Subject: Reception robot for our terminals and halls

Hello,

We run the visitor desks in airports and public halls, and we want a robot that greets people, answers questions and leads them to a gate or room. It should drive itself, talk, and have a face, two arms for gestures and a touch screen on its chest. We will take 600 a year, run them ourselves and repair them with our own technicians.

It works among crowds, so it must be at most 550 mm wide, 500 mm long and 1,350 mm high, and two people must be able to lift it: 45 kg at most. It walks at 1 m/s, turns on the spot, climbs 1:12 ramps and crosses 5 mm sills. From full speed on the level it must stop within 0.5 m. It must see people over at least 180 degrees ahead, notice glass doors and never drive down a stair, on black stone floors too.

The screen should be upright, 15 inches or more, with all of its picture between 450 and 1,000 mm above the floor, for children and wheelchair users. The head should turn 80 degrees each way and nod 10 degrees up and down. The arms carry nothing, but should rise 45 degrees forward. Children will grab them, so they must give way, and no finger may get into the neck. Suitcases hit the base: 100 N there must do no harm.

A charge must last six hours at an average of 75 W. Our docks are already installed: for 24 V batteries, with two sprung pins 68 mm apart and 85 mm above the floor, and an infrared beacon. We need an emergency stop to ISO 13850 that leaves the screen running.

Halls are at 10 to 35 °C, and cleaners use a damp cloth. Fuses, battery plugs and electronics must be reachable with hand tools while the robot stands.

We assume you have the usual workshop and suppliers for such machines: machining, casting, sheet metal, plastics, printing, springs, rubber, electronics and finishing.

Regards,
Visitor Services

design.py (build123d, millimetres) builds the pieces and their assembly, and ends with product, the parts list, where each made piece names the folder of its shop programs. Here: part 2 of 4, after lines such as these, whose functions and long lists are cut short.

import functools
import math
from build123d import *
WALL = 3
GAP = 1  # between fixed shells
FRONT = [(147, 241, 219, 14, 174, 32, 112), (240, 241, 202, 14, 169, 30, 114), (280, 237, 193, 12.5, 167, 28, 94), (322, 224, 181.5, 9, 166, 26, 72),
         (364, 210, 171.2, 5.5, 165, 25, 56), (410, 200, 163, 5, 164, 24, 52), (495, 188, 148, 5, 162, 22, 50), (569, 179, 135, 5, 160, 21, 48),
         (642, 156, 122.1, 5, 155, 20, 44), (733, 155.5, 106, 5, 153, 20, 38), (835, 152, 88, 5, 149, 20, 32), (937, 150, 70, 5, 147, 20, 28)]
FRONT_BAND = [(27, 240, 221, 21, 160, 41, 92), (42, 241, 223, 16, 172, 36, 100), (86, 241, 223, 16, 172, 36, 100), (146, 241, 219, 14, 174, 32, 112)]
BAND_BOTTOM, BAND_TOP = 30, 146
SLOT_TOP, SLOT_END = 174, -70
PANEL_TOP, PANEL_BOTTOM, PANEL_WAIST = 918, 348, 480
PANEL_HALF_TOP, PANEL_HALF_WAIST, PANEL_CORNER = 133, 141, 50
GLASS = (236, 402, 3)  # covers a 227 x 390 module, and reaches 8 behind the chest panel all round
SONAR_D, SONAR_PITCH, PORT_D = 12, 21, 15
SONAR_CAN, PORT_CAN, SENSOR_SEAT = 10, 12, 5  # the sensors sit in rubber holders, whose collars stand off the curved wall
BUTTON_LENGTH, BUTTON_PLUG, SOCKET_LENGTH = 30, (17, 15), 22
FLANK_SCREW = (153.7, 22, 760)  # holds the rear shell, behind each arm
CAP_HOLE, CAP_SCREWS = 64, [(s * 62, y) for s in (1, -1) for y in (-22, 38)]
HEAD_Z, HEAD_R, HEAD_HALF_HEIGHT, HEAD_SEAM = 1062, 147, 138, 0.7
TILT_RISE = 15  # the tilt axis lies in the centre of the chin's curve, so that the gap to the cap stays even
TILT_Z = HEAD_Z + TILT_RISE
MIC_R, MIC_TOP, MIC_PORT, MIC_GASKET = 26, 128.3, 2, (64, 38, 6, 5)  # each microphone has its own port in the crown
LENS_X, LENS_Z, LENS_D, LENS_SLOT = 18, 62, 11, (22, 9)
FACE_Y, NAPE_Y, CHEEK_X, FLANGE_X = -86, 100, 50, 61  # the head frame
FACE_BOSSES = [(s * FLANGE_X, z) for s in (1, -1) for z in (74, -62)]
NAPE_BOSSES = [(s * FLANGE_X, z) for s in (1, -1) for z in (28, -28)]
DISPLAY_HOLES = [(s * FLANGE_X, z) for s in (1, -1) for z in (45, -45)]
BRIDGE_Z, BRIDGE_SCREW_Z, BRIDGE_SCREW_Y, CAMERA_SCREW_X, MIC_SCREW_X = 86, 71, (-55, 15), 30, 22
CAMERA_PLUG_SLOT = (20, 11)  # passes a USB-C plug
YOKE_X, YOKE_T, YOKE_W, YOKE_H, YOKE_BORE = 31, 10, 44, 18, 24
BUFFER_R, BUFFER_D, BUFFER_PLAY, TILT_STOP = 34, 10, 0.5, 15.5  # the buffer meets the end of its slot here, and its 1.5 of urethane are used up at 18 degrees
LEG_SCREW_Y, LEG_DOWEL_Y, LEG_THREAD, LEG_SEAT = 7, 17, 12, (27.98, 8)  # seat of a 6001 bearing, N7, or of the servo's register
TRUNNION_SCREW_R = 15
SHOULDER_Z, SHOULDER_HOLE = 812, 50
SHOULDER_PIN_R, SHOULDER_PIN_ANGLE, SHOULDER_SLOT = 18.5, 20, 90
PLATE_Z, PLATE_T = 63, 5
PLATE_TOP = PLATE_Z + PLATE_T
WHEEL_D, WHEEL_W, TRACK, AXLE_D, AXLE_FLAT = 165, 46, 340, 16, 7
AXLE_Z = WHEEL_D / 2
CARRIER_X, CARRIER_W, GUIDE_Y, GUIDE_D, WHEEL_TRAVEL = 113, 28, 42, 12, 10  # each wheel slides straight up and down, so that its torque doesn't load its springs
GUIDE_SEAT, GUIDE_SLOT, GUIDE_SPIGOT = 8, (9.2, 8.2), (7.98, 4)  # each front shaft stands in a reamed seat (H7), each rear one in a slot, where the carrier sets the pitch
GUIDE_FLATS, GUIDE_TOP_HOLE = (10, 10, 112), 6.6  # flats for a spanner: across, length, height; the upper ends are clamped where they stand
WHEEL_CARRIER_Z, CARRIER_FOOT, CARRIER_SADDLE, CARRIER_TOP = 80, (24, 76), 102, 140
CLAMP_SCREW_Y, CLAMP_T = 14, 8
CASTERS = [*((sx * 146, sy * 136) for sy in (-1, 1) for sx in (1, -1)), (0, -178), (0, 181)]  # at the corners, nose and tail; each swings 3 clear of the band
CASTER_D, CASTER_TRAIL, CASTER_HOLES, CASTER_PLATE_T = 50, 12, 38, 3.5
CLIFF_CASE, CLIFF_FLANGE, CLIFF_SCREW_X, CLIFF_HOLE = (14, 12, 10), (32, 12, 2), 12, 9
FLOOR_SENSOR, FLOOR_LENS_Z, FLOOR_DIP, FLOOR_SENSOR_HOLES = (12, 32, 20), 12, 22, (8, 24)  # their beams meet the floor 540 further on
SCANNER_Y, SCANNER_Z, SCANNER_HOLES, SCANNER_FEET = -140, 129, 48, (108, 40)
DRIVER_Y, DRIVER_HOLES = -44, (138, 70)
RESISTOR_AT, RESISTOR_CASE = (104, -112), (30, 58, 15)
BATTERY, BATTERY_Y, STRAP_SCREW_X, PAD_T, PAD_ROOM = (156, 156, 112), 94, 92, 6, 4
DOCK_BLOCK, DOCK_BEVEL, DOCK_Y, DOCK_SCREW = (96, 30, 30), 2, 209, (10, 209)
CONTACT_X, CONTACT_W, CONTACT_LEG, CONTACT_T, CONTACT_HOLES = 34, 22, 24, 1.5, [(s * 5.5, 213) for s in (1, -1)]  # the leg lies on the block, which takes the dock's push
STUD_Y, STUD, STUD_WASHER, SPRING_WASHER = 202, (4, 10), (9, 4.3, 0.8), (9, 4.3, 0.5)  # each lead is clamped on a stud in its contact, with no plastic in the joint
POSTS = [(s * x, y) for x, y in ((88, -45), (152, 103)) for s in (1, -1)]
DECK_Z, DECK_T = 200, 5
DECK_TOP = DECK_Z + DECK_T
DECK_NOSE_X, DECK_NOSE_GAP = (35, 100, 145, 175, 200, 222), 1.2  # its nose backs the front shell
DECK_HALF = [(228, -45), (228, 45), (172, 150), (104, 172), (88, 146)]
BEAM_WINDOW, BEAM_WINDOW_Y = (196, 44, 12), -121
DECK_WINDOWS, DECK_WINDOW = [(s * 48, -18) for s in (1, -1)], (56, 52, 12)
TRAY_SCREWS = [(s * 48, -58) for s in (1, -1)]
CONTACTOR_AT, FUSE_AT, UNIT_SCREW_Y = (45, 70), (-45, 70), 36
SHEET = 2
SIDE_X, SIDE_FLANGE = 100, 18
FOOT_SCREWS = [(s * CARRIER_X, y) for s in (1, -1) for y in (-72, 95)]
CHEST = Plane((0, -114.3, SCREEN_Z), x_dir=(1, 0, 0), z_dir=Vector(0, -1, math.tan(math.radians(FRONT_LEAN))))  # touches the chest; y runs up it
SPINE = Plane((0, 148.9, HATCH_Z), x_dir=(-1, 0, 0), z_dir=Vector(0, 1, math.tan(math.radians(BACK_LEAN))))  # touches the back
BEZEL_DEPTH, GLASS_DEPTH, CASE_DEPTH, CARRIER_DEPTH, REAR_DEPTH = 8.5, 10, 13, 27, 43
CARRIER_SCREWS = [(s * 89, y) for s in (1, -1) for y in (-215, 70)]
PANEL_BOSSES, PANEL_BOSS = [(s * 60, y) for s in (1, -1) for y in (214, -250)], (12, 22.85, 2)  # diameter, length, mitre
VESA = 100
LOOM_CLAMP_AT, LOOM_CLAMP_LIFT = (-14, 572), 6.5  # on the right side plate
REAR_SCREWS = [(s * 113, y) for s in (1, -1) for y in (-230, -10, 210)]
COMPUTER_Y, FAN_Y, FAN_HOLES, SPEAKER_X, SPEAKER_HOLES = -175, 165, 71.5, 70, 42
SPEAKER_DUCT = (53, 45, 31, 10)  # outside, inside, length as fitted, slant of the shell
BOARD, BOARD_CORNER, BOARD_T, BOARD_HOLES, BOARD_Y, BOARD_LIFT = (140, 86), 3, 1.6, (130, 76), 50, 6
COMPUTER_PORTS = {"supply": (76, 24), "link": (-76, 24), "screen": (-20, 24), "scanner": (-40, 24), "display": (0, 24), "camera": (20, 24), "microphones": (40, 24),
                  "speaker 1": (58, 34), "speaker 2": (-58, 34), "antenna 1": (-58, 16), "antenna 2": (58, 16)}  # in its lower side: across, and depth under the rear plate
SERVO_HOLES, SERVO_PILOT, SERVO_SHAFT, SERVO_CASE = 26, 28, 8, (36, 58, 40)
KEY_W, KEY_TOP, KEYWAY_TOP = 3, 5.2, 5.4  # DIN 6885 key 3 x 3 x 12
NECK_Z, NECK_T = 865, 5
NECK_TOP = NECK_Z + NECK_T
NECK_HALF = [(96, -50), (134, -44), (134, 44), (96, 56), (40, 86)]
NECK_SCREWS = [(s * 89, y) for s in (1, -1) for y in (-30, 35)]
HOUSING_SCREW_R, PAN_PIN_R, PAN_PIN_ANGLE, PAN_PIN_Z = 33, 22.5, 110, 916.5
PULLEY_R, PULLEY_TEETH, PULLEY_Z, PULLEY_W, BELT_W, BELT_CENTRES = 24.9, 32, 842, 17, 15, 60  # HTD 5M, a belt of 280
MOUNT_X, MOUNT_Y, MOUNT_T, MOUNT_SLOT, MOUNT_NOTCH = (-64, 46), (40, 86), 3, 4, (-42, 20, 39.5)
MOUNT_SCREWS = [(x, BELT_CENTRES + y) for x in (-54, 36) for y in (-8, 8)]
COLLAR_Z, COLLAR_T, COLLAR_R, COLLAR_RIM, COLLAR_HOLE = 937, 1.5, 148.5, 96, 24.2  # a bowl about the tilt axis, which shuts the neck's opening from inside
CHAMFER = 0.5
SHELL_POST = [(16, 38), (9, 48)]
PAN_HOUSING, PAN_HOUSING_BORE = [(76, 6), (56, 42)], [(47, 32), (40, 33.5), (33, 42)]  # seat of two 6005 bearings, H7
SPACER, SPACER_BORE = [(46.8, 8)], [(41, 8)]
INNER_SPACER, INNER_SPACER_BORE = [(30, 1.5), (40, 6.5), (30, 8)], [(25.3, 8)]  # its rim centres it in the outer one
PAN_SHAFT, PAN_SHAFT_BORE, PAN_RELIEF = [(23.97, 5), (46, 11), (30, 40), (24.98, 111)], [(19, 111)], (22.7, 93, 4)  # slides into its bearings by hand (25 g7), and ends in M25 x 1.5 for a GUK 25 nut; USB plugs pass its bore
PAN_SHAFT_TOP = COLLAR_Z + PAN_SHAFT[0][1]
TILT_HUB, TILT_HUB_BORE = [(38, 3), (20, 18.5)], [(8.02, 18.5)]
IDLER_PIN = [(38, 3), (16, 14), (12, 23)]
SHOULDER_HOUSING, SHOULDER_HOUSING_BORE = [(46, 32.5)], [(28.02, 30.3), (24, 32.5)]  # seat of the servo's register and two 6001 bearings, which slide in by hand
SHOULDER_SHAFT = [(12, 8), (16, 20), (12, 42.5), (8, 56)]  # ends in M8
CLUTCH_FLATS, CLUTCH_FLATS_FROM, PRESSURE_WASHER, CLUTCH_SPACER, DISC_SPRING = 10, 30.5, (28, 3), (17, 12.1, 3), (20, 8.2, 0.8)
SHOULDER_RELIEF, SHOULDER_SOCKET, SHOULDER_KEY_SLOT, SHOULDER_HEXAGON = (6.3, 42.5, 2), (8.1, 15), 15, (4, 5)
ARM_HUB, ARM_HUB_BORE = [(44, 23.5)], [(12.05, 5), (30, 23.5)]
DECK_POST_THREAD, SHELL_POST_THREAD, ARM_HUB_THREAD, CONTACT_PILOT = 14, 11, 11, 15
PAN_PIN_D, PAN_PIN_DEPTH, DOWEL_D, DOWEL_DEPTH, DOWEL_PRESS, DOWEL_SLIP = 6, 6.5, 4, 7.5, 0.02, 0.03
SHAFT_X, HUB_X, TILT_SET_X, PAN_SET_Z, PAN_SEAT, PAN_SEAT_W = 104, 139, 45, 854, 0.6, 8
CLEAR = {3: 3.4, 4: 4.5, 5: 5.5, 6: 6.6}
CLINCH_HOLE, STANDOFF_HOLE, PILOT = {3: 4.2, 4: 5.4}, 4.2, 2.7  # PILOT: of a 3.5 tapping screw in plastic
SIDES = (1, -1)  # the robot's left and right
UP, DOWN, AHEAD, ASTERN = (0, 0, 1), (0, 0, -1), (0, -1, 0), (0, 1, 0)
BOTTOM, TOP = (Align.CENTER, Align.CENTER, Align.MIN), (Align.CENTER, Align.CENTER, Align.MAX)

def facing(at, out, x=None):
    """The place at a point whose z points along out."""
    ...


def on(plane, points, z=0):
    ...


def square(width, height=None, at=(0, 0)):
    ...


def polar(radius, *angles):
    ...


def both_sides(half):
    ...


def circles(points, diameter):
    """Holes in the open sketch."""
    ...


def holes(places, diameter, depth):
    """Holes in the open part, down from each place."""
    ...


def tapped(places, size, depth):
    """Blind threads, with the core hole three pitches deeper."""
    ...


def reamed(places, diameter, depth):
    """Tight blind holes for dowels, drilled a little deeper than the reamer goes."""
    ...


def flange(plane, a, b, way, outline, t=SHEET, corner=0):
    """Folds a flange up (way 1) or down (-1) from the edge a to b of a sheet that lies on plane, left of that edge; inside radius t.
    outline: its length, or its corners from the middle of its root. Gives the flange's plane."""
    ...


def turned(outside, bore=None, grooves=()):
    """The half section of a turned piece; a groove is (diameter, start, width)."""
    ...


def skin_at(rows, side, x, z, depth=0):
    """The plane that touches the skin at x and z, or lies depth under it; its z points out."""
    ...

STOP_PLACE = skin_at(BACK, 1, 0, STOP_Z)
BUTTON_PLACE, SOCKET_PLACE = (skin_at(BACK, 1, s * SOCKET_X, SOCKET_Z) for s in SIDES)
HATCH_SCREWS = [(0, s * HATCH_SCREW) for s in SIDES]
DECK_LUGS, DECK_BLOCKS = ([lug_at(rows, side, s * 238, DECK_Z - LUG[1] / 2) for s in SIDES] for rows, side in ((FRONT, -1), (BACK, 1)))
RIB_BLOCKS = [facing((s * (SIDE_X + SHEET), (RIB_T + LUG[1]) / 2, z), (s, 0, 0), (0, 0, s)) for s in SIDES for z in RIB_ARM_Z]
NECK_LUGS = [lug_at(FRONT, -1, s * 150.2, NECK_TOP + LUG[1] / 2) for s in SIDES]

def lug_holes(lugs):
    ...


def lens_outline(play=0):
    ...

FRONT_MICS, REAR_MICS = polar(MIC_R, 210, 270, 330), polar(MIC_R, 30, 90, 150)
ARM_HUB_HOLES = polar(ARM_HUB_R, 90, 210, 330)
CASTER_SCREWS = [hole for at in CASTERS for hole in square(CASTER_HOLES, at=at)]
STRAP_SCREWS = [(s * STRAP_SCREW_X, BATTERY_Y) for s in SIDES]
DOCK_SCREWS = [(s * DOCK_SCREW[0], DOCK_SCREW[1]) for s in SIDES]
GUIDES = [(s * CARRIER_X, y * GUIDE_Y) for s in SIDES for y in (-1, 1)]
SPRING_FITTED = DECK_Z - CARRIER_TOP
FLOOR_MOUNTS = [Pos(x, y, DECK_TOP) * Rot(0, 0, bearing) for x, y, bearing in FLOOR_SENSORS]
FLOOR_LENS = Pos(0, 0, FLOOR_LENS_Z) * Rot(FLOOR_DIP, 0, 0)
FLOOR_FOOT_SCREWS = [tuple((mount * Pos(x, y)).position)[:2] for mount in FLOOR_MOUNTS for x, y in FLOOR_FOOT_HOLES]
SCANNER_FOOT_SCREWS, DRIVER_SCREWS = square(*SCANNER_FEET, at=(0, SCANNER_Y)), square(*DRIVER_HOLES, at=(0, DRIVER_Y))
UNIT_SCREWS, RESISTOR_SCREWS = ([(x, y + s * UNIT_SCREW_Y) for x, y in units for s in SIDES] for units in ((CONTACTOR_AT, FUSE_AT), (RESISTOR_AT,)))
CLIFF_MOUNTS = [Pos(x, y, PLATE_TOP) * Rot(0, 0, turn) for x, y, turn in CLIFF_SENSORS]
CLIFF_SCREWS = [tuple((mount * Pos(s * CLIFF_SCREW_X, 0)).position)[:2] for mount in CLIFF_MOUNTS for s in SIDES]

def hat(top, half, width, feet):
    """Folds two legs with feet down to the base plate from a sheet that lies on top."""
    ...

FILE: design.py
def make_battery_strap():
    top, half_x, half_y = Plane((0, BATTERY_Y, PLATE_TOP + BATTERY[2] + PAD_ROOM)), BATTERY[0] / 2 - 1, BATTERY[1] / 2 - 1
    with BuildPart() as strap:
        with BuildSketch(top) as cross:
            Rectangle(2 * half_x, 40)
            Rectangle(40, 2 * half_y)
            fillet([v for v in cross.vertices() if abs(v.X) < 21 and abs(v.Y) < 21], 12)
        extrude(amount=SHEET)
        for s in SIDES:
            flange(top, (s * 20, s * half_y), (-s * 20, s * half_y), -1, 20, corner=4)
        hat(top, half_x, 40, 17)
        holes(on(Plane.XY, STRAP_SCREWS, PLATE_TOP + SHEET), CLEAR[5], SHEET)
    return strap.part


def make_battery_pad():
    with BuildPart() as pad:
        with BuildSketch():
            RectangleRounded(120, 36, 3)
        extrude(amount=PAD_T)
    return pad.part


CONTACT_SCREWS, STUDS = [(s * CONTACT_X + x, y) for s in SIDES for x, y in CONTACT_HOLES], [(s * CONTACT_X, STUD_Y) for s in SIDES]
DOCK_TOP = PLATE_TOP + DOCK_BLOCK[2]


def make_dock_block():
    with BuildPart() as block:
        with Locations((0, DOCK_Y, PLATE_TOP)):
            Box(*DOCK_BLOCK, align=BOTTOM)
        chamfer(block.edges().group_by(Axis.Z)[-1].sort_by(Axis.Y)[-1], DOCK_BEVEL)  # clears the contacts' bends
        holes(on(Plane.XY, DOCK_SCREWS, DOCK_TOP), CLEAR[4], DOCK_BLOCK[2])
        holes(on(Plane.XY, CONTACT_SCREWS, DOCK_TOP), PILOT, CONTACT_PILOT)
    return block.part


def make_dock_contact():
    top, end = Plane((0, 0, DOCK_TOP)), DOCK_Y + DOCK_BLOCK[1] / 2 - CONTACT_T
    with BuildPart() as contact:
        with BuildSketch(top):
            with Locations((0, end)):
                Rectangle(CONTACT_W, DOCK_BLOCK[1] - CONTACT_T, align=(Align.CENTER, Align.MAX))
            circles(CONTACT_HOLES, 3.8)
            circles([(0, STUD_Y)], STUD[0])
        extrude(amount=CONTACT_T)
        flange(top, (CONTACT_W / 2, end), (-CONTACT_W / 2, end), -1, CONTACT_LEG, CONTACT_T, 3)
    return contact.part


def make_deck():
    nose = [tuple(skin_at(FRONT, -1, x, DECK_TOP, WALL + DECK_NOSE_GAP).origin)[:2] for x in DECK_NOSE_X]
    with BuildPart() as deck:
        with BuildSketch(Plane.XY.offset(DECK_Z)) as flat:
            Polygon(*both_sides(nose + DECK_HALF), align=None)
            fillet(flat.vertices(), 12)
            with Locations(*DECK_WINDOWS):
                RectangleRounded(*DECK_WINDOW, mode=Mode.SUBTRACT)
            with Locations((0, BEAM_WINDOW_Y)):
                RectangleRounded(*BEAM_WINDOW, mode=Mode.SUBTRACT)
            with Locations(*[(s * 162, 0) for s in SIDES]):
                RectangleRounded(64, 120, 20, mode=Mode.SUBTRACT)
            circles([(s * 154, -116) for s in SIDES], 64)
            circles(POSTS, CLEAR[6])
            circles(GUIDES, GUIDE_TOP_HOLE)
            circles(FOOT_SCREWS, 5)
            circles([*TRAY_SCREWS, *UNIT_SCREWS, *lug_holes(DECK_LUGS + DECK_BLOCKS)], 4)
            circles(FLOOR_FOOT_SCREWS, 3)
        extrude(amount=DECK_T)
    return deck.part


def make_slot_tray():
    """The white floor and back wall of the scanner's slot."""
    floor, back = Plane.XY.offset(BAND_TOP - SHEET), SLOT_END - 2 * SHEET
    rim = [tuple(skin_at(FRONT_BAND, -1, x, BAND_TOP - 1, WALL + 1.6).origin)[:2] for x in (0, 142, 170, 194, 209, 219, 227, 232)]
    half, rise = rim[-1][0], DECK_Z - BAND_TOP - 3 * SHEET
    with BuildPart() as tray:
        with BuildSketch(floor):
            with BuildLine():
                ThreePointArc((-rim[1][0], rim[1][1]), rim[0], rim[1])
                for s in SIDES:
                    for k in (1, 3, 5):
                        ThreePointArc(*[(s * x, y) for x, y in rim[k:k + 3]])
                Polyline(rim[-1], (half, back), (-half, back), (-half, rim[-1][1]))
            make_face()
            circles([(0, SCANNER_Y)], 82)
        extrude(amount=SHEET)
        wall = flange(floor, (half, back), (-half, back), 1, [(half, 28), (66, rise - 4), (66, rise), (-66, rise), (-66, rise - 4), (-half, 28)])
        flange(wall, (66, rise), (-66, rise), -1, 18, corner=4)
        holes(on(Plane.XY, TRAY_SCREWS, DECK_Z), CLEAR[4], SHEET)
    return tray.part


# ---- Torso
CARRIER_BACK, REAR_INSIDE = CARRIER_DEPTH + SHEET, REAR_DEPTH + SHEET
REAR = SPINE.offset(-REAR_DEPTH)  # the rear plate's outer face
SERVO_SCREWS = square(SERVO_HOLES)


def shoulder(side, x):
    """The plane across a shoulder's axis at x: its z points out, its y up."""
    return Plane((side * x, 0, SHOULDER_Z), x_dir=(0, side, 0), z_dir=(side, 0, 0))


def make_left_side_plate():
    web = Plane.YZ.offset(SIDE_X)
    front = [tuple(CHEST.from_local_coords((0, y, -CARRIER_BACK - 2 * SHEET)))[1:] for y in (165, -290)]
    rear = [tuple(SPINE.from_local_coords((0, y, -REAR_INSIDE - 2 * SHEET)))[1:] for y in (-255, 238)]
    foot, top = [(y, DECK_TOP + 2 * SHEET) for y in (-85, 118)], [(y, NECK_Z - 2 * SHEET) for y in (50, -44)]
    with BuildPart() as plate:
        with BuildSketch(web):
            Polygon(*foot, *rear, *top, *front, align=None)
            for y, z, diameter in ((10, 325, 140), (0, 490, 140), (2, 635, 100), (2, 730, 40)):
                circles([(y, z)], diameter)
            circles([(0, SHOULDER_Z)], SERVO_PILOT + 0.3)
            circles(square(SERVO_HOLES, at=(0, SHOULDER_Z)), CLEAR[3])
            circles([FLANK_SCREW[1:], *((block.position.Y, block.position.Z) for block in RIB_BLOCKS[:2])], CLEAR[4])
        extrude(amount=SHEET)
        for edge, way in ((foot, 1), (rear, 1), (top, -1), (front, -1)):
            flange(web, *edge, way, SIDE_FLANGE, corner=4)
        holes(on(Plane.XY, FOOT_SCREWS, DECK_TOP + SHEET), CLEAR[5], SHEET)
        holes(on(Plane.XY, GUIDES, DECK_TOP + SHEET), GUIDE_TOP_HOLE, SHEET)
        holes(on(Plane.XY, NECK_SCREWS, NECK_Z), CLINCH_HOLE[4], SHEET)
        holes(on(CHEST, CARRIER_SCREWS, -CARRIER_BACK), CLEAR[4], SHEET)
        holes(on(SPINE, REAR_SCREWS, -REAR_INSIDE), CLINCH_HOLE[4], SHEET)
    return plate.part


def make_right_side_plate():
    with BuildPart() as plate:
        add(mirror(make_left_side_plate(), Plane.YZ, mode=Mode.PRIVATE))
        holes(on(Plane.YZ, [LOOM_CLAMP_AT], -SIDE_X), CLINCH_HOLE[4], SHEET)
    return plate.part


def make_shell_post():
    with BuildPart() as post:
        revolve(turned(SHELL_POST))
        tapped([Pos(0, 0, SHELL_POST[-1][1]), facing((0, 0, 0), DOWN)], 4, SHELL_POST_THREAD)
    return post.part


def make_screen_carrier():
    with BuildPart() as carrier:
        with BuildSketch():
            with Locations((0, -21)):
                RectangleRounded(2 * SIDE_X, 488, 10)
            with Locations((0, 125), (0, -145)):
                RectangleRounded(120, 110, 15, mode=Mode.SUBTRACT)
            circles(square(VESA), CLEAR[4])  # VESA 100
            circles(CARRIER_SCREWS, CLINCH_HOLE[4])
            circles(PANEL_BOSSES, 4.2)
        extrude(amount=SHEET)
    return carrier.part


FAN_SCREWS, COMPUTER_SCREWS = square(FAN_HOLES, at=(0, FAN_Y)), square(VESA, at=(0, COMPUTER_Y))
SPEAKERS = [(s * SPEAKER_X, FAN_Y) for s in SIDES]
SPEAKER_SCREWS = [hole for at in SPEAKERS for hole in square(SPEAKER_HOLES, at=at)]
BOARD_SCREWS = [hole for s in (-1, 1) for hole in square(*BOARD_HOLES, at=(0, s * BOARD_Y))]
LOOM_X, LOOM_SLOT = 85, (22, 84, 8)
LOOM_SLOTS, TIE_HOLES = square(2 * LOOM_X, 2 * BOARD_Y), [(x, -244) for x in range(-80, 81, 20)]


def make_rear_plate():
    with BuildPart() as plate:
        with BuildSketch():
            with Locations((0, -10)):
                RectangleRounded(244, 480, 10)
            with Locations(*LOOM_SLOTS):
                RectangleRounded(*LOOM_SLOT, mode=Mode.SUBTRACT)
            with Locations((0, -BOARD_Y), (0, BOARD_Y)):
                RectangleRounded(100, 60, 12, mode=Mode.SUBTRACT)
            circles([(0, FAN_Y)], 76)
            circles(SPEAKERS, 46)
            circles([*REAR_SCREWS, *COMPUTER_SCREWS, *TIE_HOLES], CLEAR[4])
            circles(BOARD_SCREWS, STANDOFF_HOLE)
            circles([*FAN_SCREWS, *HATCH_SCREWS], CLINCH_HOLE[4])
            circles(SPEAKER_SCREWS, CLINCH_HOLE[3])
        extrude(amount=SHEET)
    return plate.part


def make_board():
    with BuildPart() as board:
        with BuildSketch():
            RectangleRounded(*BOARD, BOARD_CORNER)
            circles(square(*BOARD_HOLES), 3.2)
        extrude(amount=BOARD_T)
    return board.part


def make_power_board():
    return make_board()


def make_control_board():
    return make_board()


# ---- Neck
HOUSING_SCREWS = polar(HOUSING_SCREW_R, 45, 135, 225, 315)
PAN_PINS = polar(PAN_PIN_R, PAN_PIN_ANGLE - 90, 270 - PAN_PIN_ANGLE)
PAN_SERVO_SCREWS = square(SERVO_HOLES, at=(0, BELT_CENTRES))
LEG_SCREWS, LEG_DOWELS = ([(s * y, YOKE_H / 2) for s in SIDES] for y in (LEG_SCREW_Y, LEG_DOWEL_Y))
YOKE_Z, MOUNT_Z = COLLAR_Z + COLLAR_T, NECK_Z - MOUNT_T


def make_neck_plate():
    left, right, front = MOUNT_NOTCH
    with BuildPart() as plate:
        with BuildSketch(Plane.XY.offset(NECK_Z)) as flat:
            Polygon(*both_sides(NECK_HALF), align=None)
            with Locations((left, front)):  # the pan servo stands in this notch
                Rectangle(right - left, 60, align=Align.MIN, mode=Mode.SUBTRACT)
            fillet(flat.vertices(), 3)
            circles([(0, 0)], 42)
            circles(NECK_SCREWS, CLEAR[4])
            circles([*HOUSING_SCREWS, *CAP_SCREWS, *MOUNT_SCREWS, *lug_holes(NECK_LUGS)], 4)
        extrude(amount=NECK_T)
    return plate.part


def make_servo_mount():
    """Carries the pan servo under the neck plate. A spring balance in its rear hole tensions the belt."""
    (left, right), (front, back) = MOUNT_X, MOUNT_Y
    with BuildPart() as mount:
        with BuildSketch(Plane.XY.offset(MOUNT_Z)):
            with Locations((left, front)):
                RectangleRounded(right - left, back - front, 4, align=Align.MIN)
            circles([(0, BELT_CENTRES)], SERVO_PILOT + 0.2)
            circles(PAN_SERVO_SCREWS, CLEAR[3])
            circles([(0, back - 6)], CLEAR[4])
            with Locations(*MOUNT_SCREWS):
                SlotCenterToCenter(MOUNT_SLOT, CLEAR[4], rotation=90, mode=Mode.SUBTRACT)
        extrude(amount=MOUNT_T)
    return mount.part


def make_pan_housing():
    with BuildPart() as housing:
        revolve(turned(PAN_HOUSING, PAN_HOUSING_BORE))
        holes(on(Plane.XY, HOUSING_SCREWS, PAN_HOUSING[0][1]), CLEAR[4], PAN_HOUSING[0][1])
        reamed(on(Plane.XY, PAN_PINS, PAN_HOUSING[1][1]), PAN_PIN_D, PAN_PIN_DEPTH)
    return housing.part


def make_bearing_spacer():
    with BuildPart() as spacer:
        revolve(turned(SPACER, SPACER_BORE))
    return spacer.part


def make_inner_spacer():
    with BuildPart() as spacer:
        revolve(turned(INNER_SPACER, INNER_SPACER_BORE))
    return spacer.part


def make_pan_shaft():
    """Its spigot's end is at z = 0; it hangs from there."""
    (_, spigot), (_, flange_end), (neck, _), (seat, _) = PAN_SHAFT
    with BuildPart() as shaft:
        revolve(turned(PAN_SHAFT, PAN_SHAFT_BORE, [PAN_RELIEF]))
        holes(on(Plane.XY, SERVO_SCREWS, flange_end), 4, flange_end - spigot)
        holes([facing((0, neck / 2, PAN_SHAFT_TOP - PAN_PIN_Z), ASTERN)], PAN_PIN_D - DOWEL_PRESS, neck / 2)  # stop pin
        with Locations((0, -seat / 2, PAN_SHAFT_TOP - PAN_SET_Z)):  # flat for the pulley's set screw
            Box(20, 2 * PAN_SEAT, PAN_SEAT_W, mode=Mode.SUBTRACT)
    return shaft.part


def collar_line(depth):
    """Knee, middle and rim (r, z) of the bowl's arc, depth under its outside."""
    radius, centre = COLLAR_R - depth, TILT_Z - COLLAR_Z
    knee, rim = math.degrees(math.acos((centre - depth) / radius)), math.degrees(math.asin(COLLAR_RIM / COLLAR_R))
    return [(r, centre + z) for r, z in polar(radius, knee - 90, (knee + rim) / 2 - 90, rim - 90)]


def make_neck_collar():
    outside, inside, hole = collar_line(0), collar_line(COLLAR_T), COLLAR_HOLE / 2
    with BuildPart() as collar:
        with BuildSketch(Plane.XZ):
            with BuildLine():
                Polyline(inside[0], (hole, COLLAR_T), (hole, 0), outside[0])
                ThreePointArc(*outside)
                Line(outside[2], inside[2])
                ThreePointArc(*inside)
            make_face()
        revolve()
        holes(on(Plane.XY, SERVO_SCREWS, COLLAR_T), CLEAR[4], COLLAR_T)
    return collar.part


def make_yoke_block():
    with BuildPart() as block:
        Box(2 * YOKE_X, YOKE_W, YOKE_H, align=BOTTOM)
        Hole(YOKE_BORE / 2)
        chamfer(block.edges().filter_by(GeomType.CIRCLE), CHAMFER)
        holes(on(Plane.XY, SERVO_SCREWS, YOKE_H), CLEAR[4], YOKE_H)
        for s in SIDES:
            tapped([facing((s * YOKE_X, y, z), (s, 0, 0)) for y, z in LEG_SCREWS], 5, LEG_THREAD)
            reamed([facing((s * YOKE_X, y, z), (s, 0, 0)) for y, z in LEG_DOWELS], DOWEL_D, DOWEL_DEPTH)
    return block.part


LEG_AXIS = TILT_Z - YOKE_Z


def make_yoke_leg():
    """Lies flat, its foot on y = 0 and its seat at z = 0."""
    seat, depth = LEG_SEAT
    with BuildPart() as leg:
        with BuildSketch() as flat:
            Rectangle(YOKE_W, LEG_AXIS + YOKE_W / 2, align=(Align.CENTER, Align.MIN))
            fillet(flat.vertices().group_by(Axis.Y)[-1], 8)
            with Locations((0, 60)):
                SlotOverall(64, 20, rotation=90, mode=Mode.SUBTRACT)
            circles([(0, LEG_AXIS)], YOKE_BORE)
            circles(square(SERVO_HOLES, at=(0, LEG_AXIS)), CLEAR[3])
            circles([(0, LEG_AXIS - BUFFER_R)], 4)
            circles(LEG_SCREWS, CLEAR[5])
            circles(LEG_DOWELS, DOWEL_D + DOWEL_SLIP)
        extrude(amount=-YOKE_T)
        holes([Pos(0, LEG_AXIS)], seat, depth)
        chamfer([e for e in leg.edges().group_by(Axis.Z)[-1].filter_by(GeomType.CIRCLE) if abs(2 * e.radius - seat) < 0.01], CHAMFER)
    return leg.part


TRUNNION_SCREWS, HUB_SCREWS = polar(TRUNNION_SCREW_R, 90, 210, 330), polar(TRUNNION_SCREW_R, 0, 120, 240)
HUB_SET_Z = CHEEK_X + SHEET + TILT_HUB[0][1] - TILT_SET_X


def make_tilt_hub():
    """Its keyway lies toward x."""
    (_, flange_t), (body, length) = TILT_HUB
    with BuildPart() as hub:
        revolve(turned(TILT_HUB, TILT_HUB_BORE))
        Box(KEYWAY_TOP, KEY_W, length, align=(Align.MIN, Align.CENTER, Align.MIN), mode=Mode.SUBTRACT)
        holes(on(Plane.XY, HUB_SCREWS, flange_t), CLEAR[3], flange_t)
        holes([facing((0, body / 2, HUB_SET_Z), ASTERN)], 4, body / 2)
    return hub.part


def make_idler_pin():
    with BuildPart() as pin:
        revolve(turned(IDLER_PIN))
        holes(on(Plane.XY, TRUNNION_SCREWS, IDLER_PIN[0][1]), CLEAR[3], IDLER_PIN[0][1])
    return pin.part


# ---- Head frame, about the head's centre
def cheek():
    """The side of the head frame, with a flange for each half of the head."""
    web, front, back = Plane.YZ.offset(CHEEK_X), FACE_Y + 2 * SHEET, NAPE_Y - 2 * SHEET
    with BuildPart() as side:
        with BuildSketch(web):
            Polygon((front, -70), (-50, -70), (-20, -48), (30, -48), (back, -38), (back, 38), (30, 81), (front, 81), align=None)
            circles([(y, BRIDGE_SCREW_Z) for y in BRIDGE_SCREW_Y], CLEAR[3])
            circles([(-52, 8), (58, 0)], 40)
            circles([(y, z + TILT_RISE) for y, z in TRUNNION_SCREWS], CLINCH_HOLE[3])
        extrude(amount=SHEET)
        flange(web, (front, 81), (front, -70), 1, 16, corner=6)
        flange(web, (back, -38), (back, 38), 1, 16, corner=6)
        holes([facing((x, FACE_Y, z), AHEAD) for x, z in FACE_BOSSES + DISPLAY_HOLES if x > 0], CLEAR[3], SHEET)
        holes([facing((x, NAPE_Y, z), ASTERN) for x, z in NAPE_BOSSES if x > 0], CLINCH_HOLE[3], SHEET)
    return side.part


def make_left_cheek():
    swing = TILT_STOP - math.degrees(BUFFER_PLAY / BUFFER_R)
    with BuildPart() as side:
        add(cheek())
        with BuildSketch(Plane.YZ.offset(CHEEK_X).shift_origin((CHEEK_X, 0, TILT_RISE))):
            Circle(TILT_HUB[1][0] / 2 + 0.1)
            SlotArc(Edge.make_three_point_arc(*polar(BUFFER_R, 270 - swing, 270, 270 + swing)), BUFFER_D + 2 * BUFFER_PLAY)
        extrude(amount=SHEET, mode=Mode.SUBTRACT)
    return side.part


def make_right_cheek():
    with BuildPart() as side:
        add(mirror(cheek(), Plane.YZ, mode=Mode.PRIVATE))
        holes(on(Plane.YZ, [(0, TILT_RISE)], -CHEEK_X), IDLER_PIN[1][0] + 0.2, SHEET)
    return side.part


def make_head_bridge():
    top, half, front = Plane.XY.offset(BRIDGE_Z - SHEET), CHEEK_X - 2 * SHEET, FACE_Y + 2 * SHEET
    with BuildPart() as bridge:
        with BuildSketch(top):
            Polygon((38, front), (38, -76), (half, -68), (half, 28), (-half, 28), (-half, -68), (-38, -76), (-38, front), align=None)
            circles([(s * MIC_SCREW_X, 0) for s in SIDES], CLEAR[3])
            circles([(0, -44)], 24)
        extrude(amount=SHEET)
        flange(top, (half, -68), (half, 28), -1, 18, corner=4)
        flange(top, (-half, 28), (-half, -68), -1, 18, corner=4)
        flange(top, (-38, front), (38, front), -1, 31, corner=4)
        holes([facing((s * CHEEK_X, y, BRIDGE_SCREW_Z), (s, 0, 0)) for s in SIDES for y in BRIDGE_SCREW_Y], CLINCH_HOLE[3], SHEET)
        holes([facing((s * CAMERA_SCREW_X, FACE_Y, LENS_Z), AHEAD) for s in SIDES], CLEAR[3], SHEET)
        with BuildSketch(Plane.XZ.offset(-FACE_Y)):
            with Locations((0, LENS_Z)):
                RectangleRounded(*CAMERA_PLUG_SLOT, 3)
        extrude(amount=-SHEET, mode=Mode.SUBTRACT)
    return bridge.part


# ---- Shoulders: z points out, y up
SHOULDER_PINS = polar(SHOULDER_PIN_R, 270 - SHOULDER_PIN_ANGLE, 270 + SHOULDER_PIN_ANGLE)
HOUSING_X, SLOT_W, SLOT_DEPTH = SIDE_X + SHEET, 4.5, 4.5


def make_shoulder_housing():
    length = SHOULDER_HOUSING[0][1]
    with BuildPart() as housing:
        revolve(turned(SHOULDER_HOUSING, SHOULDER_HOUSING_BORE))
        holes(on(Plane.XY, SERVO_SCREWS, length), CLEAR[3], length)
        reamed(on(Plane.XY, SHOULDER_PINS, length), DOWEL_D, DOWEL_DEPTH)  # one for the left shoulder's stop pin, one for the right's
    return housing.part


def make_shoulder_shaft():
    (socket, depth), (key, key_depth), length = SHOULDER_SOCKET, SHOULDER_HEXAGON, SHOULDER_SHAFT[-1][1]
    with BuildPart() as shaft:
        revolve(turned(SHOULDER_SHAFT, grooves=[SHOULDER_RELIEF]))
        holes([facing((0, 0, 0), DOWN)], socket, depth)
        holes([facing((0, 0, 0), DOWN)], socket - 0.2, depth + 0.6)
        chamfer(shaft.edges().filter_by(GeomType.CIRCLE).group_by(Axis.Z)[0].sort_by(SortBy.RADIUS)[0], CHAMFER)
        with BuildSketch(Plane.XZ.offset(-KEY_W)):  # the slot for the servo's key
            SlotOverall(2 * SHOULDER_KEY_SLOT, KEY_W, rotation=90)
        extrude(amount=-SERVO_SHAFT, mode=Mode.SUBTRACT)
        with Locations(*[(0, s * (CLUTCH_FLATS / 2 + 1), CLUTCH_FLATS_FROM) for s in SIDES]):
            Box(12, 2, length, align=BOTTOM, mode=Mode.SUBTRACT)
        with BuildSketch(Plane.XY.offset(length)):  # a key holds it here while the clutch's nut is set
            RegularPolygon(key / 2 + 0.03, 6, major_radius=False)
        extrude(amount=-key_depth, mode=Mode.SUBTRACT)
        holes([Pos(0, 0, length)], key, key_depth + 1)
    return shaft.part


def make_pressure_washer():
    """One on each side of the clutch turns with the shaft, so that slipping doesn't work on the nut."""
    with BuildSketch() as eye:
        Circle(6.1)
        Rectangle(14, CLUTCH_FLATS + 0.2, mode=Mode.INTERSECT)
    with BuildPart() as washer:
        with BuildSketch():
            Circle(PRESSURE_WASHER[0] / 2)
            add(eye.sketch, mode=Mode.SUBTRACT)
        extrude(amount=PRESSURE_WASHER[1])
    return washer.part


def stop_slot():
    with BuildSketch() as slot:
        SlotArc(Edge.make_three_point_arc(*polar(SHOULDER_PIN_R, 270 - SHOULDER_SLOT / 2, 270, 270 + SHOULDER_SLOT / 2)), SLOT_W)
    return slot.sketch


def make_arm_hub():
    with BuildPart() as hub:
        revolve(turned(ARM_HUB, ARM_HUB_BORE))
        tapped(on(Plane.XY, ARM_HUB_HOLES, ARM_HUB[0][1]), 3, ARM_HUB_THREAD)
        extrude(stop_slot(), SLOT_DEPTH, dir=UP, mode=Mode.SUBTRACT)
    return hub.part


# ---- Standard parts
def screw(size, length, head, key, crown):
    with BuildPart() as part:
        with BuildSketch(Plane.XZ):
            Polygon((0, -length), (size / 2 - 0.4, -length), (size / 2, 0.4 - length), (size / 2, 0), (head[0] / 2, 0), *crown, (0, head[1]), align=None)
        revolve()
        with BuildSketch(Plane.XY.offset(head[1])):
            RegularPolygon(key / 2, 6, major_radius=False)
        extrude(amount=-0.55 * head[1], mode=Mode.SUBTRACT)
    return part.part


@functools.cache
def make_cap_screw(size, length):
    head, key = {3: (5.5, 2.5), 4: (7, 3), 5: (8.5, 4), 6: (10, 5)}[size]
    return screw(size, length, (head, size), key, [(head / 2, 0.9 * size), (0.45 * head, size)])


@functools.cache
def make_button_screw(size, length):
    head, key, high = {3: (5.7, 2), 4: (7.6, 2.5), 5: (9.5, 3), 6: (10.5, 4)}[size] + (0.55 * size,)
    return screw(size, length, (head, high), key, [(head / 2, 0.15 * high), (0.45 * head, 0.42 * high), (0.26 * head, high)])


def make_flange_screw(size, length):
    flange, rim = {5: (11.8, 1)}[size]
    with BuildPart() as part:
        add(make_button_screw(size, length))
        Cylinder(flange / 2, rim, align=BOTTOM)
    return part.part


@functools.cache
def make_tapping_screw(size, length):
    head, high = {2.9: (5.5, 2.4), 3.5: (6.6, 2.9)}[size]
    with BuildPart() as part:
        with BuildSketch(Plane.XZ):
            Polygon((0, -length), (0.3, -length), (size / 2, 0.8 * size - length), (size / 2, 0), (head / 2, 0), (head / 2, 0.58 * high), (0.33 * head, high), (0, high), align=None)
        revolve()
    return part.part


@functools.cache
def make_set_screw(length):
    with BuildPart() as part:
        Cylinder(2, length, align=TOP)
        chamfer(part.edges().sort_by(Axis.Z)[0], 0.45)
        with BuildSketch():
            RegularPolygon(1, 6, major_radius=False)
        extrude(amount=-0.39 * length, mode=Mode.SUBTRACT)
    return part.part


@functools.cache
def make_ring(outside, inside, height):
    with BuildPart() as ring:
        with BuildSketch():
            Circle(outside / 2)
            Circle(inside / 2, mode=Mode.SUBTRACT)
        extrude(amount=height)
    return ring.part


@functools.cache
def make_nut(size, flats, height, collar=0):
    with BuildPart() as nut:
        with BuildSketch():
            RegularPolygon(flats / 2, 6, major_radius=False)
        extrude(amount=height)
        if collar:
            Cylinder(0.45 * flats, height + collar, align=BOTTOM)
        Hole(size / 2)
    return nut.part

def make_clinch_nut(size):
    with BuildPart() as nut:
        Cylinder({3: 6.3, 4: 7.9}[size] / 2, size / 2, align=BOTTOM)
        Cylinder(CLINCH_HOLE[size] / 2, 0.9, align=TOP)
        Hole(size / 2)
    return nut.part


def make_stud(size, length):
    with BuildPart() as stud:
        Cylinder(size / 2, length, align=BOTTOM)
        chamfer(stud.edges().sort_by(Axis.Z)[-1], 0.12 * size)
    return stud.part


def make_dowel(diameter, length):
    with BuildPart() as pin:
        Cylinder(diameter / 2, length, align=BOTTOM)
        chamfer(pin.edges().filter_by(GeomType.CIRCLE), 0.4)
    return pin.part


GUIDE_LENGTH, GUIDE_THREAD, GUIDE_SCREW_L = DECK_Z - PLATE_TOP + GUIDE_SPIGOT[1], 18, 16


def make_guide_shaft():
    flats, length, height = GUIDE_FLATS
    with BuildPart() as shaft:
        revolve(turned([GUIDE_SPIGOT, (GUIDE_D, GUIDE_LENGTH)]))
        with Locations(*[(0, s * (flats / 2 + 1), height) for s in SIDES]):
            Box(GUIDE_D, 2, length, align=BOTTOM, mode=Mode.SUBTRACT)
        holes([Pos(0, 0, GUIDE_LENGTH), facing((0, 0, 0), DOWN)], 5, GUIDE_THREAD)
    return shaft.part


AXLE_LENGTH = TRACK / 2 - CARRIER_X + CARRIER_W / 2  # from the wheel's middle


def make_hub_stator():
    with BuildPart() as stator:
        Cylinder(55, 28)
        Cylinder(11, AXLE_LENGTH - CARRIER_W, align=TOP)
        Cylinder(AXLE_D / 2, AXLE_LENGTH, align=TOP)
        with Locations((0, -AXLE_FLAT, -AXLE_LENGTH)):
            Box(20, 5, CARRIER_W, align=(Align.CENTER, Align.MAX, Align.MIN), mode=Mode.SUBTRACT)
    return stator.part


def make_hub_rotor():
    with BuildPart() as rotor:
        Cylinder(66, WHEEL_W - 2)
        chamfer(rotor.edges().filter_by(GeomType.CIRCLE), 2)
        Cylinder(55.5, 28.2, mode=Mode.SUBTRACT)
        Cylinder(11.03, WHEEL_W, align=TOP, mode=Mode.SUBTRACT)
    return rotor.part


def make_tyre():
    with BuildPart() as tyre:
        Cylinder(WHEEL_D / 2, WHEEL_W)
        fillet(tyre.edges().filter_by(GeomType.CIRCLE), 9)
        Hole(66)
    return tyre.part


def make_caster_plate():
    with BuildPart() as plate:
        with BuildSketch():
            RectangleRounded(50, 50, 5)
            circles(square(CASTER_HOLES), CLEAR[5])
        extrude(amount=-CASTER_PLATE_T)
        Cylinder(16, 7, align=TOP)
        Cylinder(4, 11, align=TOP)
        with Locations((0, 0, -10.2)):
            Cylinder(7, 2, align=TOP)
    return plate.part


def make_caster_fork():
    drop = PLATE_Z - CASTER_D / 2
    with BuildPart() as fork:
        with BuildSketch(Plane.YZ):
            Polygon((-10, -8), (14, -8), (CASTER_TRAIL + 8, -drop - 7), (CASTER_TRAIL - 8, -drop - 7), align=None)
        extrude(amount=12, both=True)
        Box(20, 80, 120, mode=Mode.SUBTRACT)
        with Locations((0, 0, -7.1)):
            Cylinder(18, 3, align=TOP)
        Cylinder(4.03, 30, mode=Mode.SUBTRACT)
        with Locations((0, CASTER_TRAIL, -drop)):
            Cylinder(3, 27, rotation=(0, 90, 0))
    return fork.part


def make_caster_wheel():
    with BuildPart() as wheel:
        Cylinder(CASTER_D / 2, 19.4)
        fillet(wheel.edges().filter_by(GeomType.CIRCLE), 4)
        Hole(3.03)
    return wheel.part


def sockets(places, size=(7, 4)):
    """Sockets for plugs in the open part, 4 deep from each place."""
    with Locations(*places):
        Box(*size, 4, align=TOP, mode=Mode.SUBTRACT)


FLOOR_SOCKET = (0, FLOOR_SENSOR[1] - 6, FLOOR_SENSOR[2] / 2)


def make_floor_sensor():
    """Its lens is at the origin, and looks toward -y."""
    with BuildPart() as sensor:
        Box(*FLOOR_SENSOR, align=(Align.CENTER, Align.MIN, Align.CENTER))
        holes([facing((0, 0, 0), AHEAD)], 8, 0.5)
        holes([facing((FLOOR_SENSOR[0] / 2, y, 0), (1, 0, 0)) for y in FLOOR_SENSOR_HOLES], 3, 7)
        sockets([Pos(*FLOOR_SOCKET)])
    return sensor.part


def make_cliff_sensor():
    """Its flange lies on z = 0, and its lens looks down through the base plate."""
    with BuildPart() as sensor:
        with BuildSketch():
            RectangleRounded(*CLIFF_FLANGE[:2], 3)
            circles([(s * CLIFF_SCREW_X, 0) for s in SIDES], CLEAR[3])
        extrude(amount=CLIFF_FLANGE[2])
        Box(*CLIFF_CASE, align=BOTTOM)
        Cylinder(CLIFF_HOLE / 2 - 0.5, PLATE_T, align=TOP)
        sockets([Pos(0, 0, CLIFF_CASE[2])])
    return sensor.part


def make_scanner():
    with BuildPart() as scanner:
        Cylinder(38.5, 20, align=BOTTOM)
        Cylinder(34, 39, align=BOTTOM)
        fillet(scanner.edges().sort_by(Axis.Z)[-1], 3)
        holes([facing((x, y, 0), DOWN) for x, y in square(SCANNER_HOLES)], 3, 8)
    return scanner.part


def flanged_unit(plate, case, screws):
    """A unit in a case, on a plate 3 thick with holes for M4."""
    with BuildPart() as unit:
        with BuildSketch():
            RectangleRounded(*plate, 3)
            circles(screws, CLEAR[4])
        extrude(amount=3)
        with BuildSketch():
            RectangleRounded(*case[:2], 3)
        extrude(amount=case[2])
    return unit.part


def make_wheel_driver():
    with BuildPart() as driver:
        add(flanged_unit((150, 97), (126, 97, 31), square(*DRIVER_HOLES)))
        with Locations(*[(x, 30, 31) for x in (-40, 0, 40)]):  # plugs of the motors and the supply
            Box(32, 12, 9, align=BOTTOM)
    return driver.part


def make_brake_resistor():
    with BuildPart() as resistor:
        add(flanged_unit((RESISTOR_CASE[0], 86), RESISTOR_CASE, [(0, s * UNIT_SCREW_Y) for s in SIDES]))
    return resistor.part


def make_contactor():
    with BuildPart() as contactor:
        add(flanged_unit((44, 86), (44, 56, 44), [(0, s * UNIT_SCREW_Y) for s in SIDES]))
        with Locations((-11, 0, 44), (11, 0, 44)):
            Cylinder(4, 8, align=BOTTOM)
    return contactor.part


def make_fuse_holder():
    with BuildPart() as holder:
        add(flanged_unit((34, 86), (34, 58, 30), [(0, s * UNIT_SCREW_Y) for s in SIDES]))
    return holder.part


def make_battery():
    with BuildPart() as pack:
        Box(*BATTERY, align=BOTTOM)
        fillet(pack.edges().filter_by(Axis.Z), 8)
        with Locations(*[(x, BATTERY[1] / 2, z) for x, z in ((48, 85), (-48, 85), (0, 62), (SIGNAL_PLUG_X, 62))]):  # switch, charge, load and signal plugs, all astern
            Box(24, 12, 14)
    return pack.part


def make_screen_glass():
    with BuildPart() as glass:
        with BuildSketch(Plane.XY.offset(-CASE_DEPTH)):
            RectangleRounded(*GLASS)
        extrude(amount=CASE_DEPTH - GLASS_DEPTH)
    return glass.part


def make_screen_case():
    with BuildPart() as case:
        with Locations((0, 0, -CASE_DEPTH)):
            Box(*GLASS[:2], 9, align=TOP)
            Box(150, 300, CARRIER_DEPTH - CASE_DEPTH, align=TOP)
        holes([facing((x, y, -CARRIER_DEPTH), DOWN) for x, y in square(VESA)], 4, 9)
    return case.part


def make_computer():
    with BuildPart() as computer:
        Box(180, 130, 45, align=TOP)
        with Locations((0, 0, -45)), GridLocations(10, 1, 16, 1):
            Box(6, 130, 8, align=BOTTOM, mode=Mode.SUBTRACT)
        holes(on(Plane.XY, square(VESA)), 4, 9)
        sockets([facing((x, -65, SHEET - depth), AHEAD, (1, 0, 0)) for x, depth in COMPUTER_PORTS.values()], (12, 5))
    return computer.part


def make_fan():
    with BuildPart() as fan:
        with BuildSketch():
            RectangleRounded(80, 80, 4)
            Circle(38, mode=Mode.SUBTRACT)
            circles(square(FAN_HOLES), CLEAR[4])
            Circle(16)
            with PolarLocations(26, 7):
                Rectangle(25, 2)
        extrude(amount=25)
    return fan.part


def make_speaker():
    with BuildPart() as speaker:
        with BuildSketch():
            RectangleRounded(53, 53, 5)
            circles(square(SPEAKER_HOLES), CLEAR[3])
        extrude(amount=3)
        Cylinder(22.5, 36, align=TOP)
        with Locations((0, 0, 3)):
            Cone(8, 21, 9, align=TOP, mode=Mode.SUBTRACT)
    return speaker.part


def make_speaker_duct():
    """As the shell squeezes it."""
    outside, inside, length, slant = SPEAKER_DUCT
    with BuildPart() as duct:
        add(make_ring(outside, inside, 2 * length))
        split(bisect_by=Plane.XY.offset(length).rotated((0, slant, 0)), keep=Keep.BOTTOM)
    return duct.part


def make_hatch_spacer():
    with BuildPart() as spacer:
        with BuildSketch():
            RegularPolygon(3.5, 6, major_radius=False)
        extrude(amount=REAR_DEPTH - WALL)
        Cylinder(2, 6, align=TOP)
        holes([Pos(0, 0, REAR_DEPTH - WALL)], 4, 11)
    return spacer.part


SERVO_SOCKET = (0, SERVO_CASE[0] / 2 - SERVO_CASE[1], -SERVO_CASE[2] / 2)


def make_servo_case():
    """Its face is z = 0, and the case hangs along -y."""
    width, length, height = SERVO_CASE
    with BuildPart() as case:
        with BuildSketch():
            with Locations((0, (width - length) / 2)):
                RectangleRounded(width, length, 3)
        extrude(amount=-height)
        Cylinder(SERVO_PILOT / 2 - 0.025, 4, align=BOTTOM)
        chamfer(case.edges().sort_by(Axis.Z)[-1], 0.3)
        holes([Pos(0, 0, 4)], 23, 1)
        holes([Pos(0, 0, 4)], SERVO_SHAFT + 0.06, 14)
        holes(on(Plane.XY, SERVO_SCREWS), 3, 9)
        sockets([facing(SERVO_SOCKET, AHEAD, (1, 0, 0))], (13, 6))
    return case.part


def make_servo_output():
    with BuildPart() as output:
        with Locations((0, 0, -9.9)):
            Cylinder(SERVO_SHAFT / 2, 27.9, align=BOTTOM)
        chamfer(output.edges().sort_by(Axis.Z)[-1], CHAMFER)
        with BuildSketch(Plane.XZ):
            with Locations((0, 11.5)):
                SlotOverall(12, KEY_W - 0.02, rotation=90)
        extrude(amount=-KEY_TOP)
    return output.part


def pulley_blank():
    """Toothed, with a set screw's hole in the gap between two teeth."""
    with BuildPart() as pulley:
        with BuildSketch():
            Circle(PULLEY_R)
            with PolarLocations(PULLEY_R - 0.6, PULLEY_TEETH):
                Circle(1.55, mode=Mode.SUBTRACT)
        extrude(amount=PULLEY_W)
        holes([facing((0, -PULLEY_R, PAN_SET_Z - PULLEY_Z), AHEAD)], 4, PULLEY_R)
    return pulley.part


def make_pan_pulley():
    """Without flanges, so that the belt slides on."""
    with BuildPart() as pulley:
        add(pulley_blank())
        with Locations((0, 0, PULLEY_W)):
            Cylinder(16, NECK_TOP - PULLEY_Z - PULLEY_W, align=BOTTOM)
        Hole(PAN_SHAFT[-1][0] / 2 + 0.02)
    return pulley.part


def make_servo_pulley():
    with BuildPart() as pulley:
        add(pulley_blank())
        with Locations((0, 0, 0.4), (0, 0, PULLEY_W - 0.4)):
            Cylinder(27, 0.8)
        Hole(SERVO_SHAFT / 2 + 0.01)
        Box(KEYWAY_TOP, KEY_W, PULLEY_W, align=(Align.MIN, Align.CENTER, Align.MIN), mode=Mode.SUBTRACT)
    return pulley.part


def make_pan_belt():
    with BuildPart() as belt:
        with BuildSketch():
            SlotCenterToCenter(BELT_CENTRES, 2 * PULLEY_R + 3.4, rotation=90)
            SlotCenterToCenter(BELT_CENTRES, 2 * PULLEY_R, rotation=90, mode=Mode.SUBTRACT)
        extrude(amount=BELT_W)
    return belt.part


PAN_NUT_H = 9.9


def make_pan_nut():
    with BuildPart() as nut:
        with BuildSketch():
            Circle(19)
            Circle(12.5, mode=Mode.SUBTRACT)
            with PolarLocations(19, 4):
                Rectangle(4, 5, mode=Mode.SUBTRACT)
        extrude(amount=7)
        Cylinder(17, PAN_NUT_H, align=BOTTOM)  # the collar of the nylon ring
        Hole(12.5)
    return nut.part


def make_tilt_buffer():
    with BuildPart() as buffer:
        Cylinder(BUFFER_D / 2, 15, align=BOTTOM)
        Cylinder(2, 8, align=TOP)
        with BuildSketch(Plane.XY.offset(15)):
            RegularPolygon(2, 6, major_radius=False)
        extrude(amount=-4, mode=Mode.SUBTRACT)
    return buffer.part


def make_face_display():
    with BuildPart() as display:
        Box(165, 100, 12, align=BOTTOM)
        holes([facing((x, y, 0), DOWN) for x, y in DISPLAY_HOLES], 3, 8)
    return display.part


def make_depth_camera():
    with BuildPart() as camera:
        with Locations((0, LENS_Z)):
            Box(80, 18, 20, align=BOTTOM)
        extrude(lens_outline(1), amount=37.5)
        holes([facing((s * CAMERA_SCREW_X, LENS_Z, 0), DOWN) for s in SIDES], 3, 8)
        sockets([facing((0, LENS_Z, 0), DOWN, (1, 0, 0))], (9, 3.4))
    return camera.part


def make_microphone_array():
    mounts = [(s * MIC_SCREW_X, 0, 0) for s in SIDES]
    with BuildPart() as array:
        with Locations(*mounts):
            Cylinder(5, MIC_TOP - BRIDGE_Z, align=BOTTOM)
        with Locations((0, 0, MIC_TOP - BRIDGE_Z)):
            Cylinder(36, 6, align=TOP)
        holes(on(Plane.XY, FRONT_MICS + REAR_MICS, MIC_TOP - BRIDGE_Z), 1, 1)
        holes([facing(at, DOWN) for at in mounts], 3, 8)
    return array.part


SENSOR_FACE, SONAR_BACK, PORT_BACK = 0.5, 21, 15  # depths under the skin


def make_sensor_holder(hole, can):
    """The skin is z = 0."""
    with BuildPart() as holder:
        with Locations((0, 0, -SENSOR_FACE)):
            Cylinder(hole / 2 - 0.05, 11, align=TOP)
        with Locations((0, 0, -SENSOR_SEAT)):
            Cylinder(hole / 2 + 1.2, 2, align=TOP)
        Hole(can / 2 - 0.1)
    return holder.part


def make_sonar_module():
    with BuildPart() as module:
        with Locations(*[(s * SONAR_PITCH / 2, 0, -SENSOR_FACE) for s in SIDES]):
            Cylinder(SONAR_CAN / 2, 14, align=TOP)
        with Locations((0, 0, -SONAR_BACK)):
            Box(36, 18, 7, align=BOTTOM)
        sockets([facing((0, 0, -SONAR_BACK), DOWN, (1, 0, 0))], (10, 4))
    return module.part


def make_port_sensor():
    with BuildPart() as sensor:
        with Locations((0, 0, -PORT_BACK)):
            Cylinder(PORT_CAN / 2, PORT_BACK - SENSOR_FACE, align=BOTTOM)
        sockets([facing((0, 0, -PORT_BACK), DOWN, (1, 0, 0))])
    return sensor.part


def make_panel_unit(thread, bezel, length, knob=None):
    """A button or socket that a nut holds in a shell, whose face is z = 0."""
    with BuildPart() as unit:
        Cylinder(thread / 2, length, align=TOP)
        Cylinder(bezel / 2, 2.5, align=BOTTOM)
        if knob:
            Cylinder(9, 12, align=BOTTOM)
            with Locations((0, 0, 12)):
                Cylinder(knob / 2, 11, align=BOTTOM)
            fillet(unit.edges().sort_by(Axis.Z)[-1], 7)
        else:
            holes([Pos(0, 0, 2.5)], thread - 4, 1.5)
    return unit.part


def make_power_button():
    with BuildPart() as button:
        add(make_panel_unit(19, 23, BUTTON_LENGTH))
        Cylinder(BUTTON_PLUG[0] / 2, BUTTON_LENGTH + BUTTON_PLUG[1], align=TOP)
    return button.part


NECK_CABLES = polar(4, 0, 90, 180, 270)


def make_loom_bush():
    """Grips the head's cables where they leave the yoke; the yoke's top is z = 0."""
    with BuildPart() as bush:
        Cylinder(YOKE_BORE / 2 + 0.15, 10, align=TOP)
        Cylinder(YOKE_BORE / 2 + 1.5, 2, align=BOTTOM)
        holes(on(Plane.XY, NECK_CABLES, 2), 3.5, 12)
    return bush.part


LOOM_CLAMP_REACH = 14


def make_loom_clamp():
    """Its screw is at the origin; its ring lies toward x, about y."""
    with BuildPart() as clamp:
        with BuildSketch(Plane.XZ):
            with Locations((LOOM_CLAMP_REACH, LOOM_CLAMP_LIFT)):
                Circle(LOOM_CLAMP_LIFT)
            with Locations((-6, 0)):
                Rectangle(LOOM_CLAMP_REACH + 6, 2, align=Align.MIN)
            circles([(LOOM_CLAMP_REACH, LOOM_CLAMP_LIFT)], 9)
        extrude(amount=5, both=True)
        holes([Pos(0, 0, 2)], CLEAR[4], 2)
    return clamp.part


TERMINAL_T, TERMINAL_REACH = 0.8, 16


def make_ring_terminal():
    """Its barrel lies toward x."""
    with BuildPart() as terminal:
        with BuildSketch():
            Circle(STUD_WASHER[0] / 2)
            Rectangle(10, 4, align=(Align.MIN, Align.CENTER))
            circles([(0, 0)], STUD_WASHER[1])
        extrude(amount=TERMINAL_T)
        with Locations((TERMINAL_REACH - 4, 0, 2.4)):
            Cylinder(2.4, 8, rotation=(0, 90, 0))
    return terminal.part


def make_edging(opening, t):
    """A channel that lines an opening (width, height, corner) in a plate t thick."""
    width, height, corner = opening
    with BuildPart() as edging:
        for grow, start, thickness in ((2, -1.5, 1.5), (0, 0, t), (2, t, 1.5)):
            with BuildSketch(Plane.XY.offset(start)):
                RectangleRounded(width + 2 * grow, height + 2 * grow, corner + grow)
                RectangleRounded(width - 3, height - 3, corner - 1.5, mode=Mode.SUBTRACT)
            extrude(amount=thickness)
    return edging.part


def make_antenna():
    with BuildPart() as antenna:
        Box(12, 45, 1, align=TOP)
    return antenna.part


def make_insert():
    with BuildPart() as insert:
        Cylinder(2, 4, align=TOP)
        Hole(1.5)
    return insert.part


# ---- Where each copy lies. A screw's z points back to its driver.
def from_above(points, z):
    return on(Plane.XY, points, z)


def from_below(points, z):
    return [facing((x, y, z), DOWN) for x, y in points]


def from_behind(plane, points, z):
    return [place * Rot(180, 0, 0) for place in on(plane, points, z)]


def across(side, x, y, z):
    """The place at side * x whose z points out to that side and whose y points up."""
    return facing((side * x, y, z), (side, 0, 0), (0, side, 0))


def at_shoulders(x, points=((0, 0),)):
    return [place for s in SIDES for place in on(shoulder(s, x), points)]


HERE, HEAD = Location(), Pos(0, 0, HEAD_Z)
FACE = HEAD * Plane.XZ.offset(-FACE_Y).location
TILT = {s: Plane(across(s, 0, 0, TILT_Z)) for s in SIDES}
CLAMP_Z, LEG_X, TRUNNION_X = AXLE_Z - AXLE_FLAT - CLAMP_T, YOKE_X + YOKE_T, CHEEK_X + SHEET + IDLER_PIN[0][1]
SERVOS = [*at_shoulders(SIDE_X), facing((0, BELT_CENTRES, NECK_Z), DOWN, (0, 1, 0)), across(1, YOKE_X, 0, TILT_Z)]
PAN_PULLEY, SERVO_PULLEY = Pos(0, 0, PULLEY_Z) * Rot(0, 0, 180), Pos(0, BELT_CENTRES, PULLEY_Z)
WHEELS = [across(s, TRACK / 2, 0, AXLE_Z) for s in SIDES]
BEARINGS_6001 = [*at_shoulders(SHAFT_X), *at_shoulders(SHAFT_X + SHOULDER_SHAFT[1][1]), across(-1, LEG_X - LEG_SEAT[1], 0, TILT_Z)]
PAN_BEARINGS = [Pos(0, 0, NECK_TOP + z) for z in (0, 12 + SPACER[0][1])]
CLUTCH_X, DRIVE_WASHER_X = HUB_X + ARM_HUB_BORE[0][1], HUB_X - 1 - PRESSURE_WASHER[1]
DISC_X = CLUTCH_X + 1 + PRESSURE_WASHER[1]
PANEL_UNITS = (STOP_PLACE, BUTTON_PLACE, SOCKET_PLACE)
ANTENNAS = [skin_at(FRONT, -1, s * 154, 720, WALL + 0.1) for s in SIDES]
SET_SCREW_L, BUMP_SLEEVE_L = 6, SPRING_FITTED - WHEEL_TRAVEL
TERMINALS = [Pos(s * CONTACT_X, STUD_Y, DOCK_TOP + CONTACT_T) * Rot(0, 0, 90 - 90 * s) for s in SIDES]


def panel_rest(side, angle):
    """A tab across the edge of the chest panel's opening, so many degrees round from its lowest point."""
    radius = PANEL_WAIST - PANEL_BOTTOM - 8
    (x, z), = polar(radius + GAP, angle - 90)
    plane = skin_at(FRONT, -1, side * (PANEL_HALF_WAIST - radius + x), PANEL_BOTTOM + radius + z)
    return plane.location * Pos(0, 0, -WALL - 0.43) * Rot(0, 0, side * angle - 90) * Rot(0, -1.2, 0) * Rot(180, 0, 0)


PLACES = {
    "Base plate": [HERE],
    "Caster plate": from_above(CASTERS, PLATE_Z),
    "Caster fork": from_above(CASTERS, PLATE_Z),
    "Caster wheel": [across(1, x, y + CASTER_TRAIL, CASTER_D / 2) for x, y in CASTERS],
    "Caster screw": from_below(CASTER_SCREWS, PLATE_Z - CASTER_PLATE_T),
    "Guide shaft": from_above(GUIDES, PLATE_TOP - GUIDE_SPIGOT[1]),
    "Guide screw": [*from_below(GUIDES, PLATE_Z), *from_above(GUIDES, DECK_TOP + SHEET)],
    "Rebound washer": from_above(GUIDES, PLATE_TOP),
    "Wheel carrier": [across(1, s * CARRIER_X, 0, 0) for s in SIDES],
    "Linear bearing": from_above(GUIDES, WHEEL_CARRIER_Z),
    "Hub motor stator": WHEELS,
    "Hub motor rotor": WHEELS,
    "Tyre": WHEELS,
    "Axle clamp": [Pos(s * CARRIER_X, 0, CLAMP_Z) for s in SIDES],
    "Axle clamp screw": from_below([(s * CARRIER_X, y * CLAMP_SCREW_Y) for s in SIDES for y in SIDES], CLAMP_Z),
    "Wheel spring": from_above(GUIDES, CARRIER_TOP),
    "Bump sleeve": from_above(GUIDES, DECK_Z - BUMP_SLEEVE_L),
    "Deck post": from_above(POSTS, PLATE_TOP),
    "Post screw": [*from_below(POSTS, PLATE_Z), *from_above(POSTS, DECK_TOP)],
    "Floor sensor bracket": FLOOR_MOUNTS,
    "Floor sensor": [mount * FLOOR_LENS for mount in FLOOR_MOUNTS],
    "Floor sensor screw": [*(mount * FLOOR_LENS * facing((FLOOR_SENSOR[0] / 2 + SHEET, y, 0), (1, 0, 0)) for mount in FLOOR_MOUNTS for y in FLOOR_SENSOR_HOLES),
                           *from_above(FLOOR_FOOT_SCREWS, DECK_TOP + SHEET)],
    "Cliff sensor": CLIFF_MOUNTS,
    "Cliff sensor screw": from_above(CLIFF_SCREWS, PLATE_TOP + CLIFF_FLANGE[2]),
    "Scanner bracket": [HERE],
    "Laser scanner": [Pos(0, SCANNER_Y, SCANNER_Z)],
    "Scanner screw": from_below(square(SCANNER_HOLES, at=(0, SCANNER_Y)), SCANNER_Z - SHEET),
    "Scanner bracket screw": from_above(SCANNER_FOOT_SCREWS, PLATE_TOP + SHEET),
    "Wheel driver": [Pos(0, DRIVER_Y, PLATE_TOP)],
    "Brake resistor": from_above([RESISTOR_AT], PLATE_TOP),
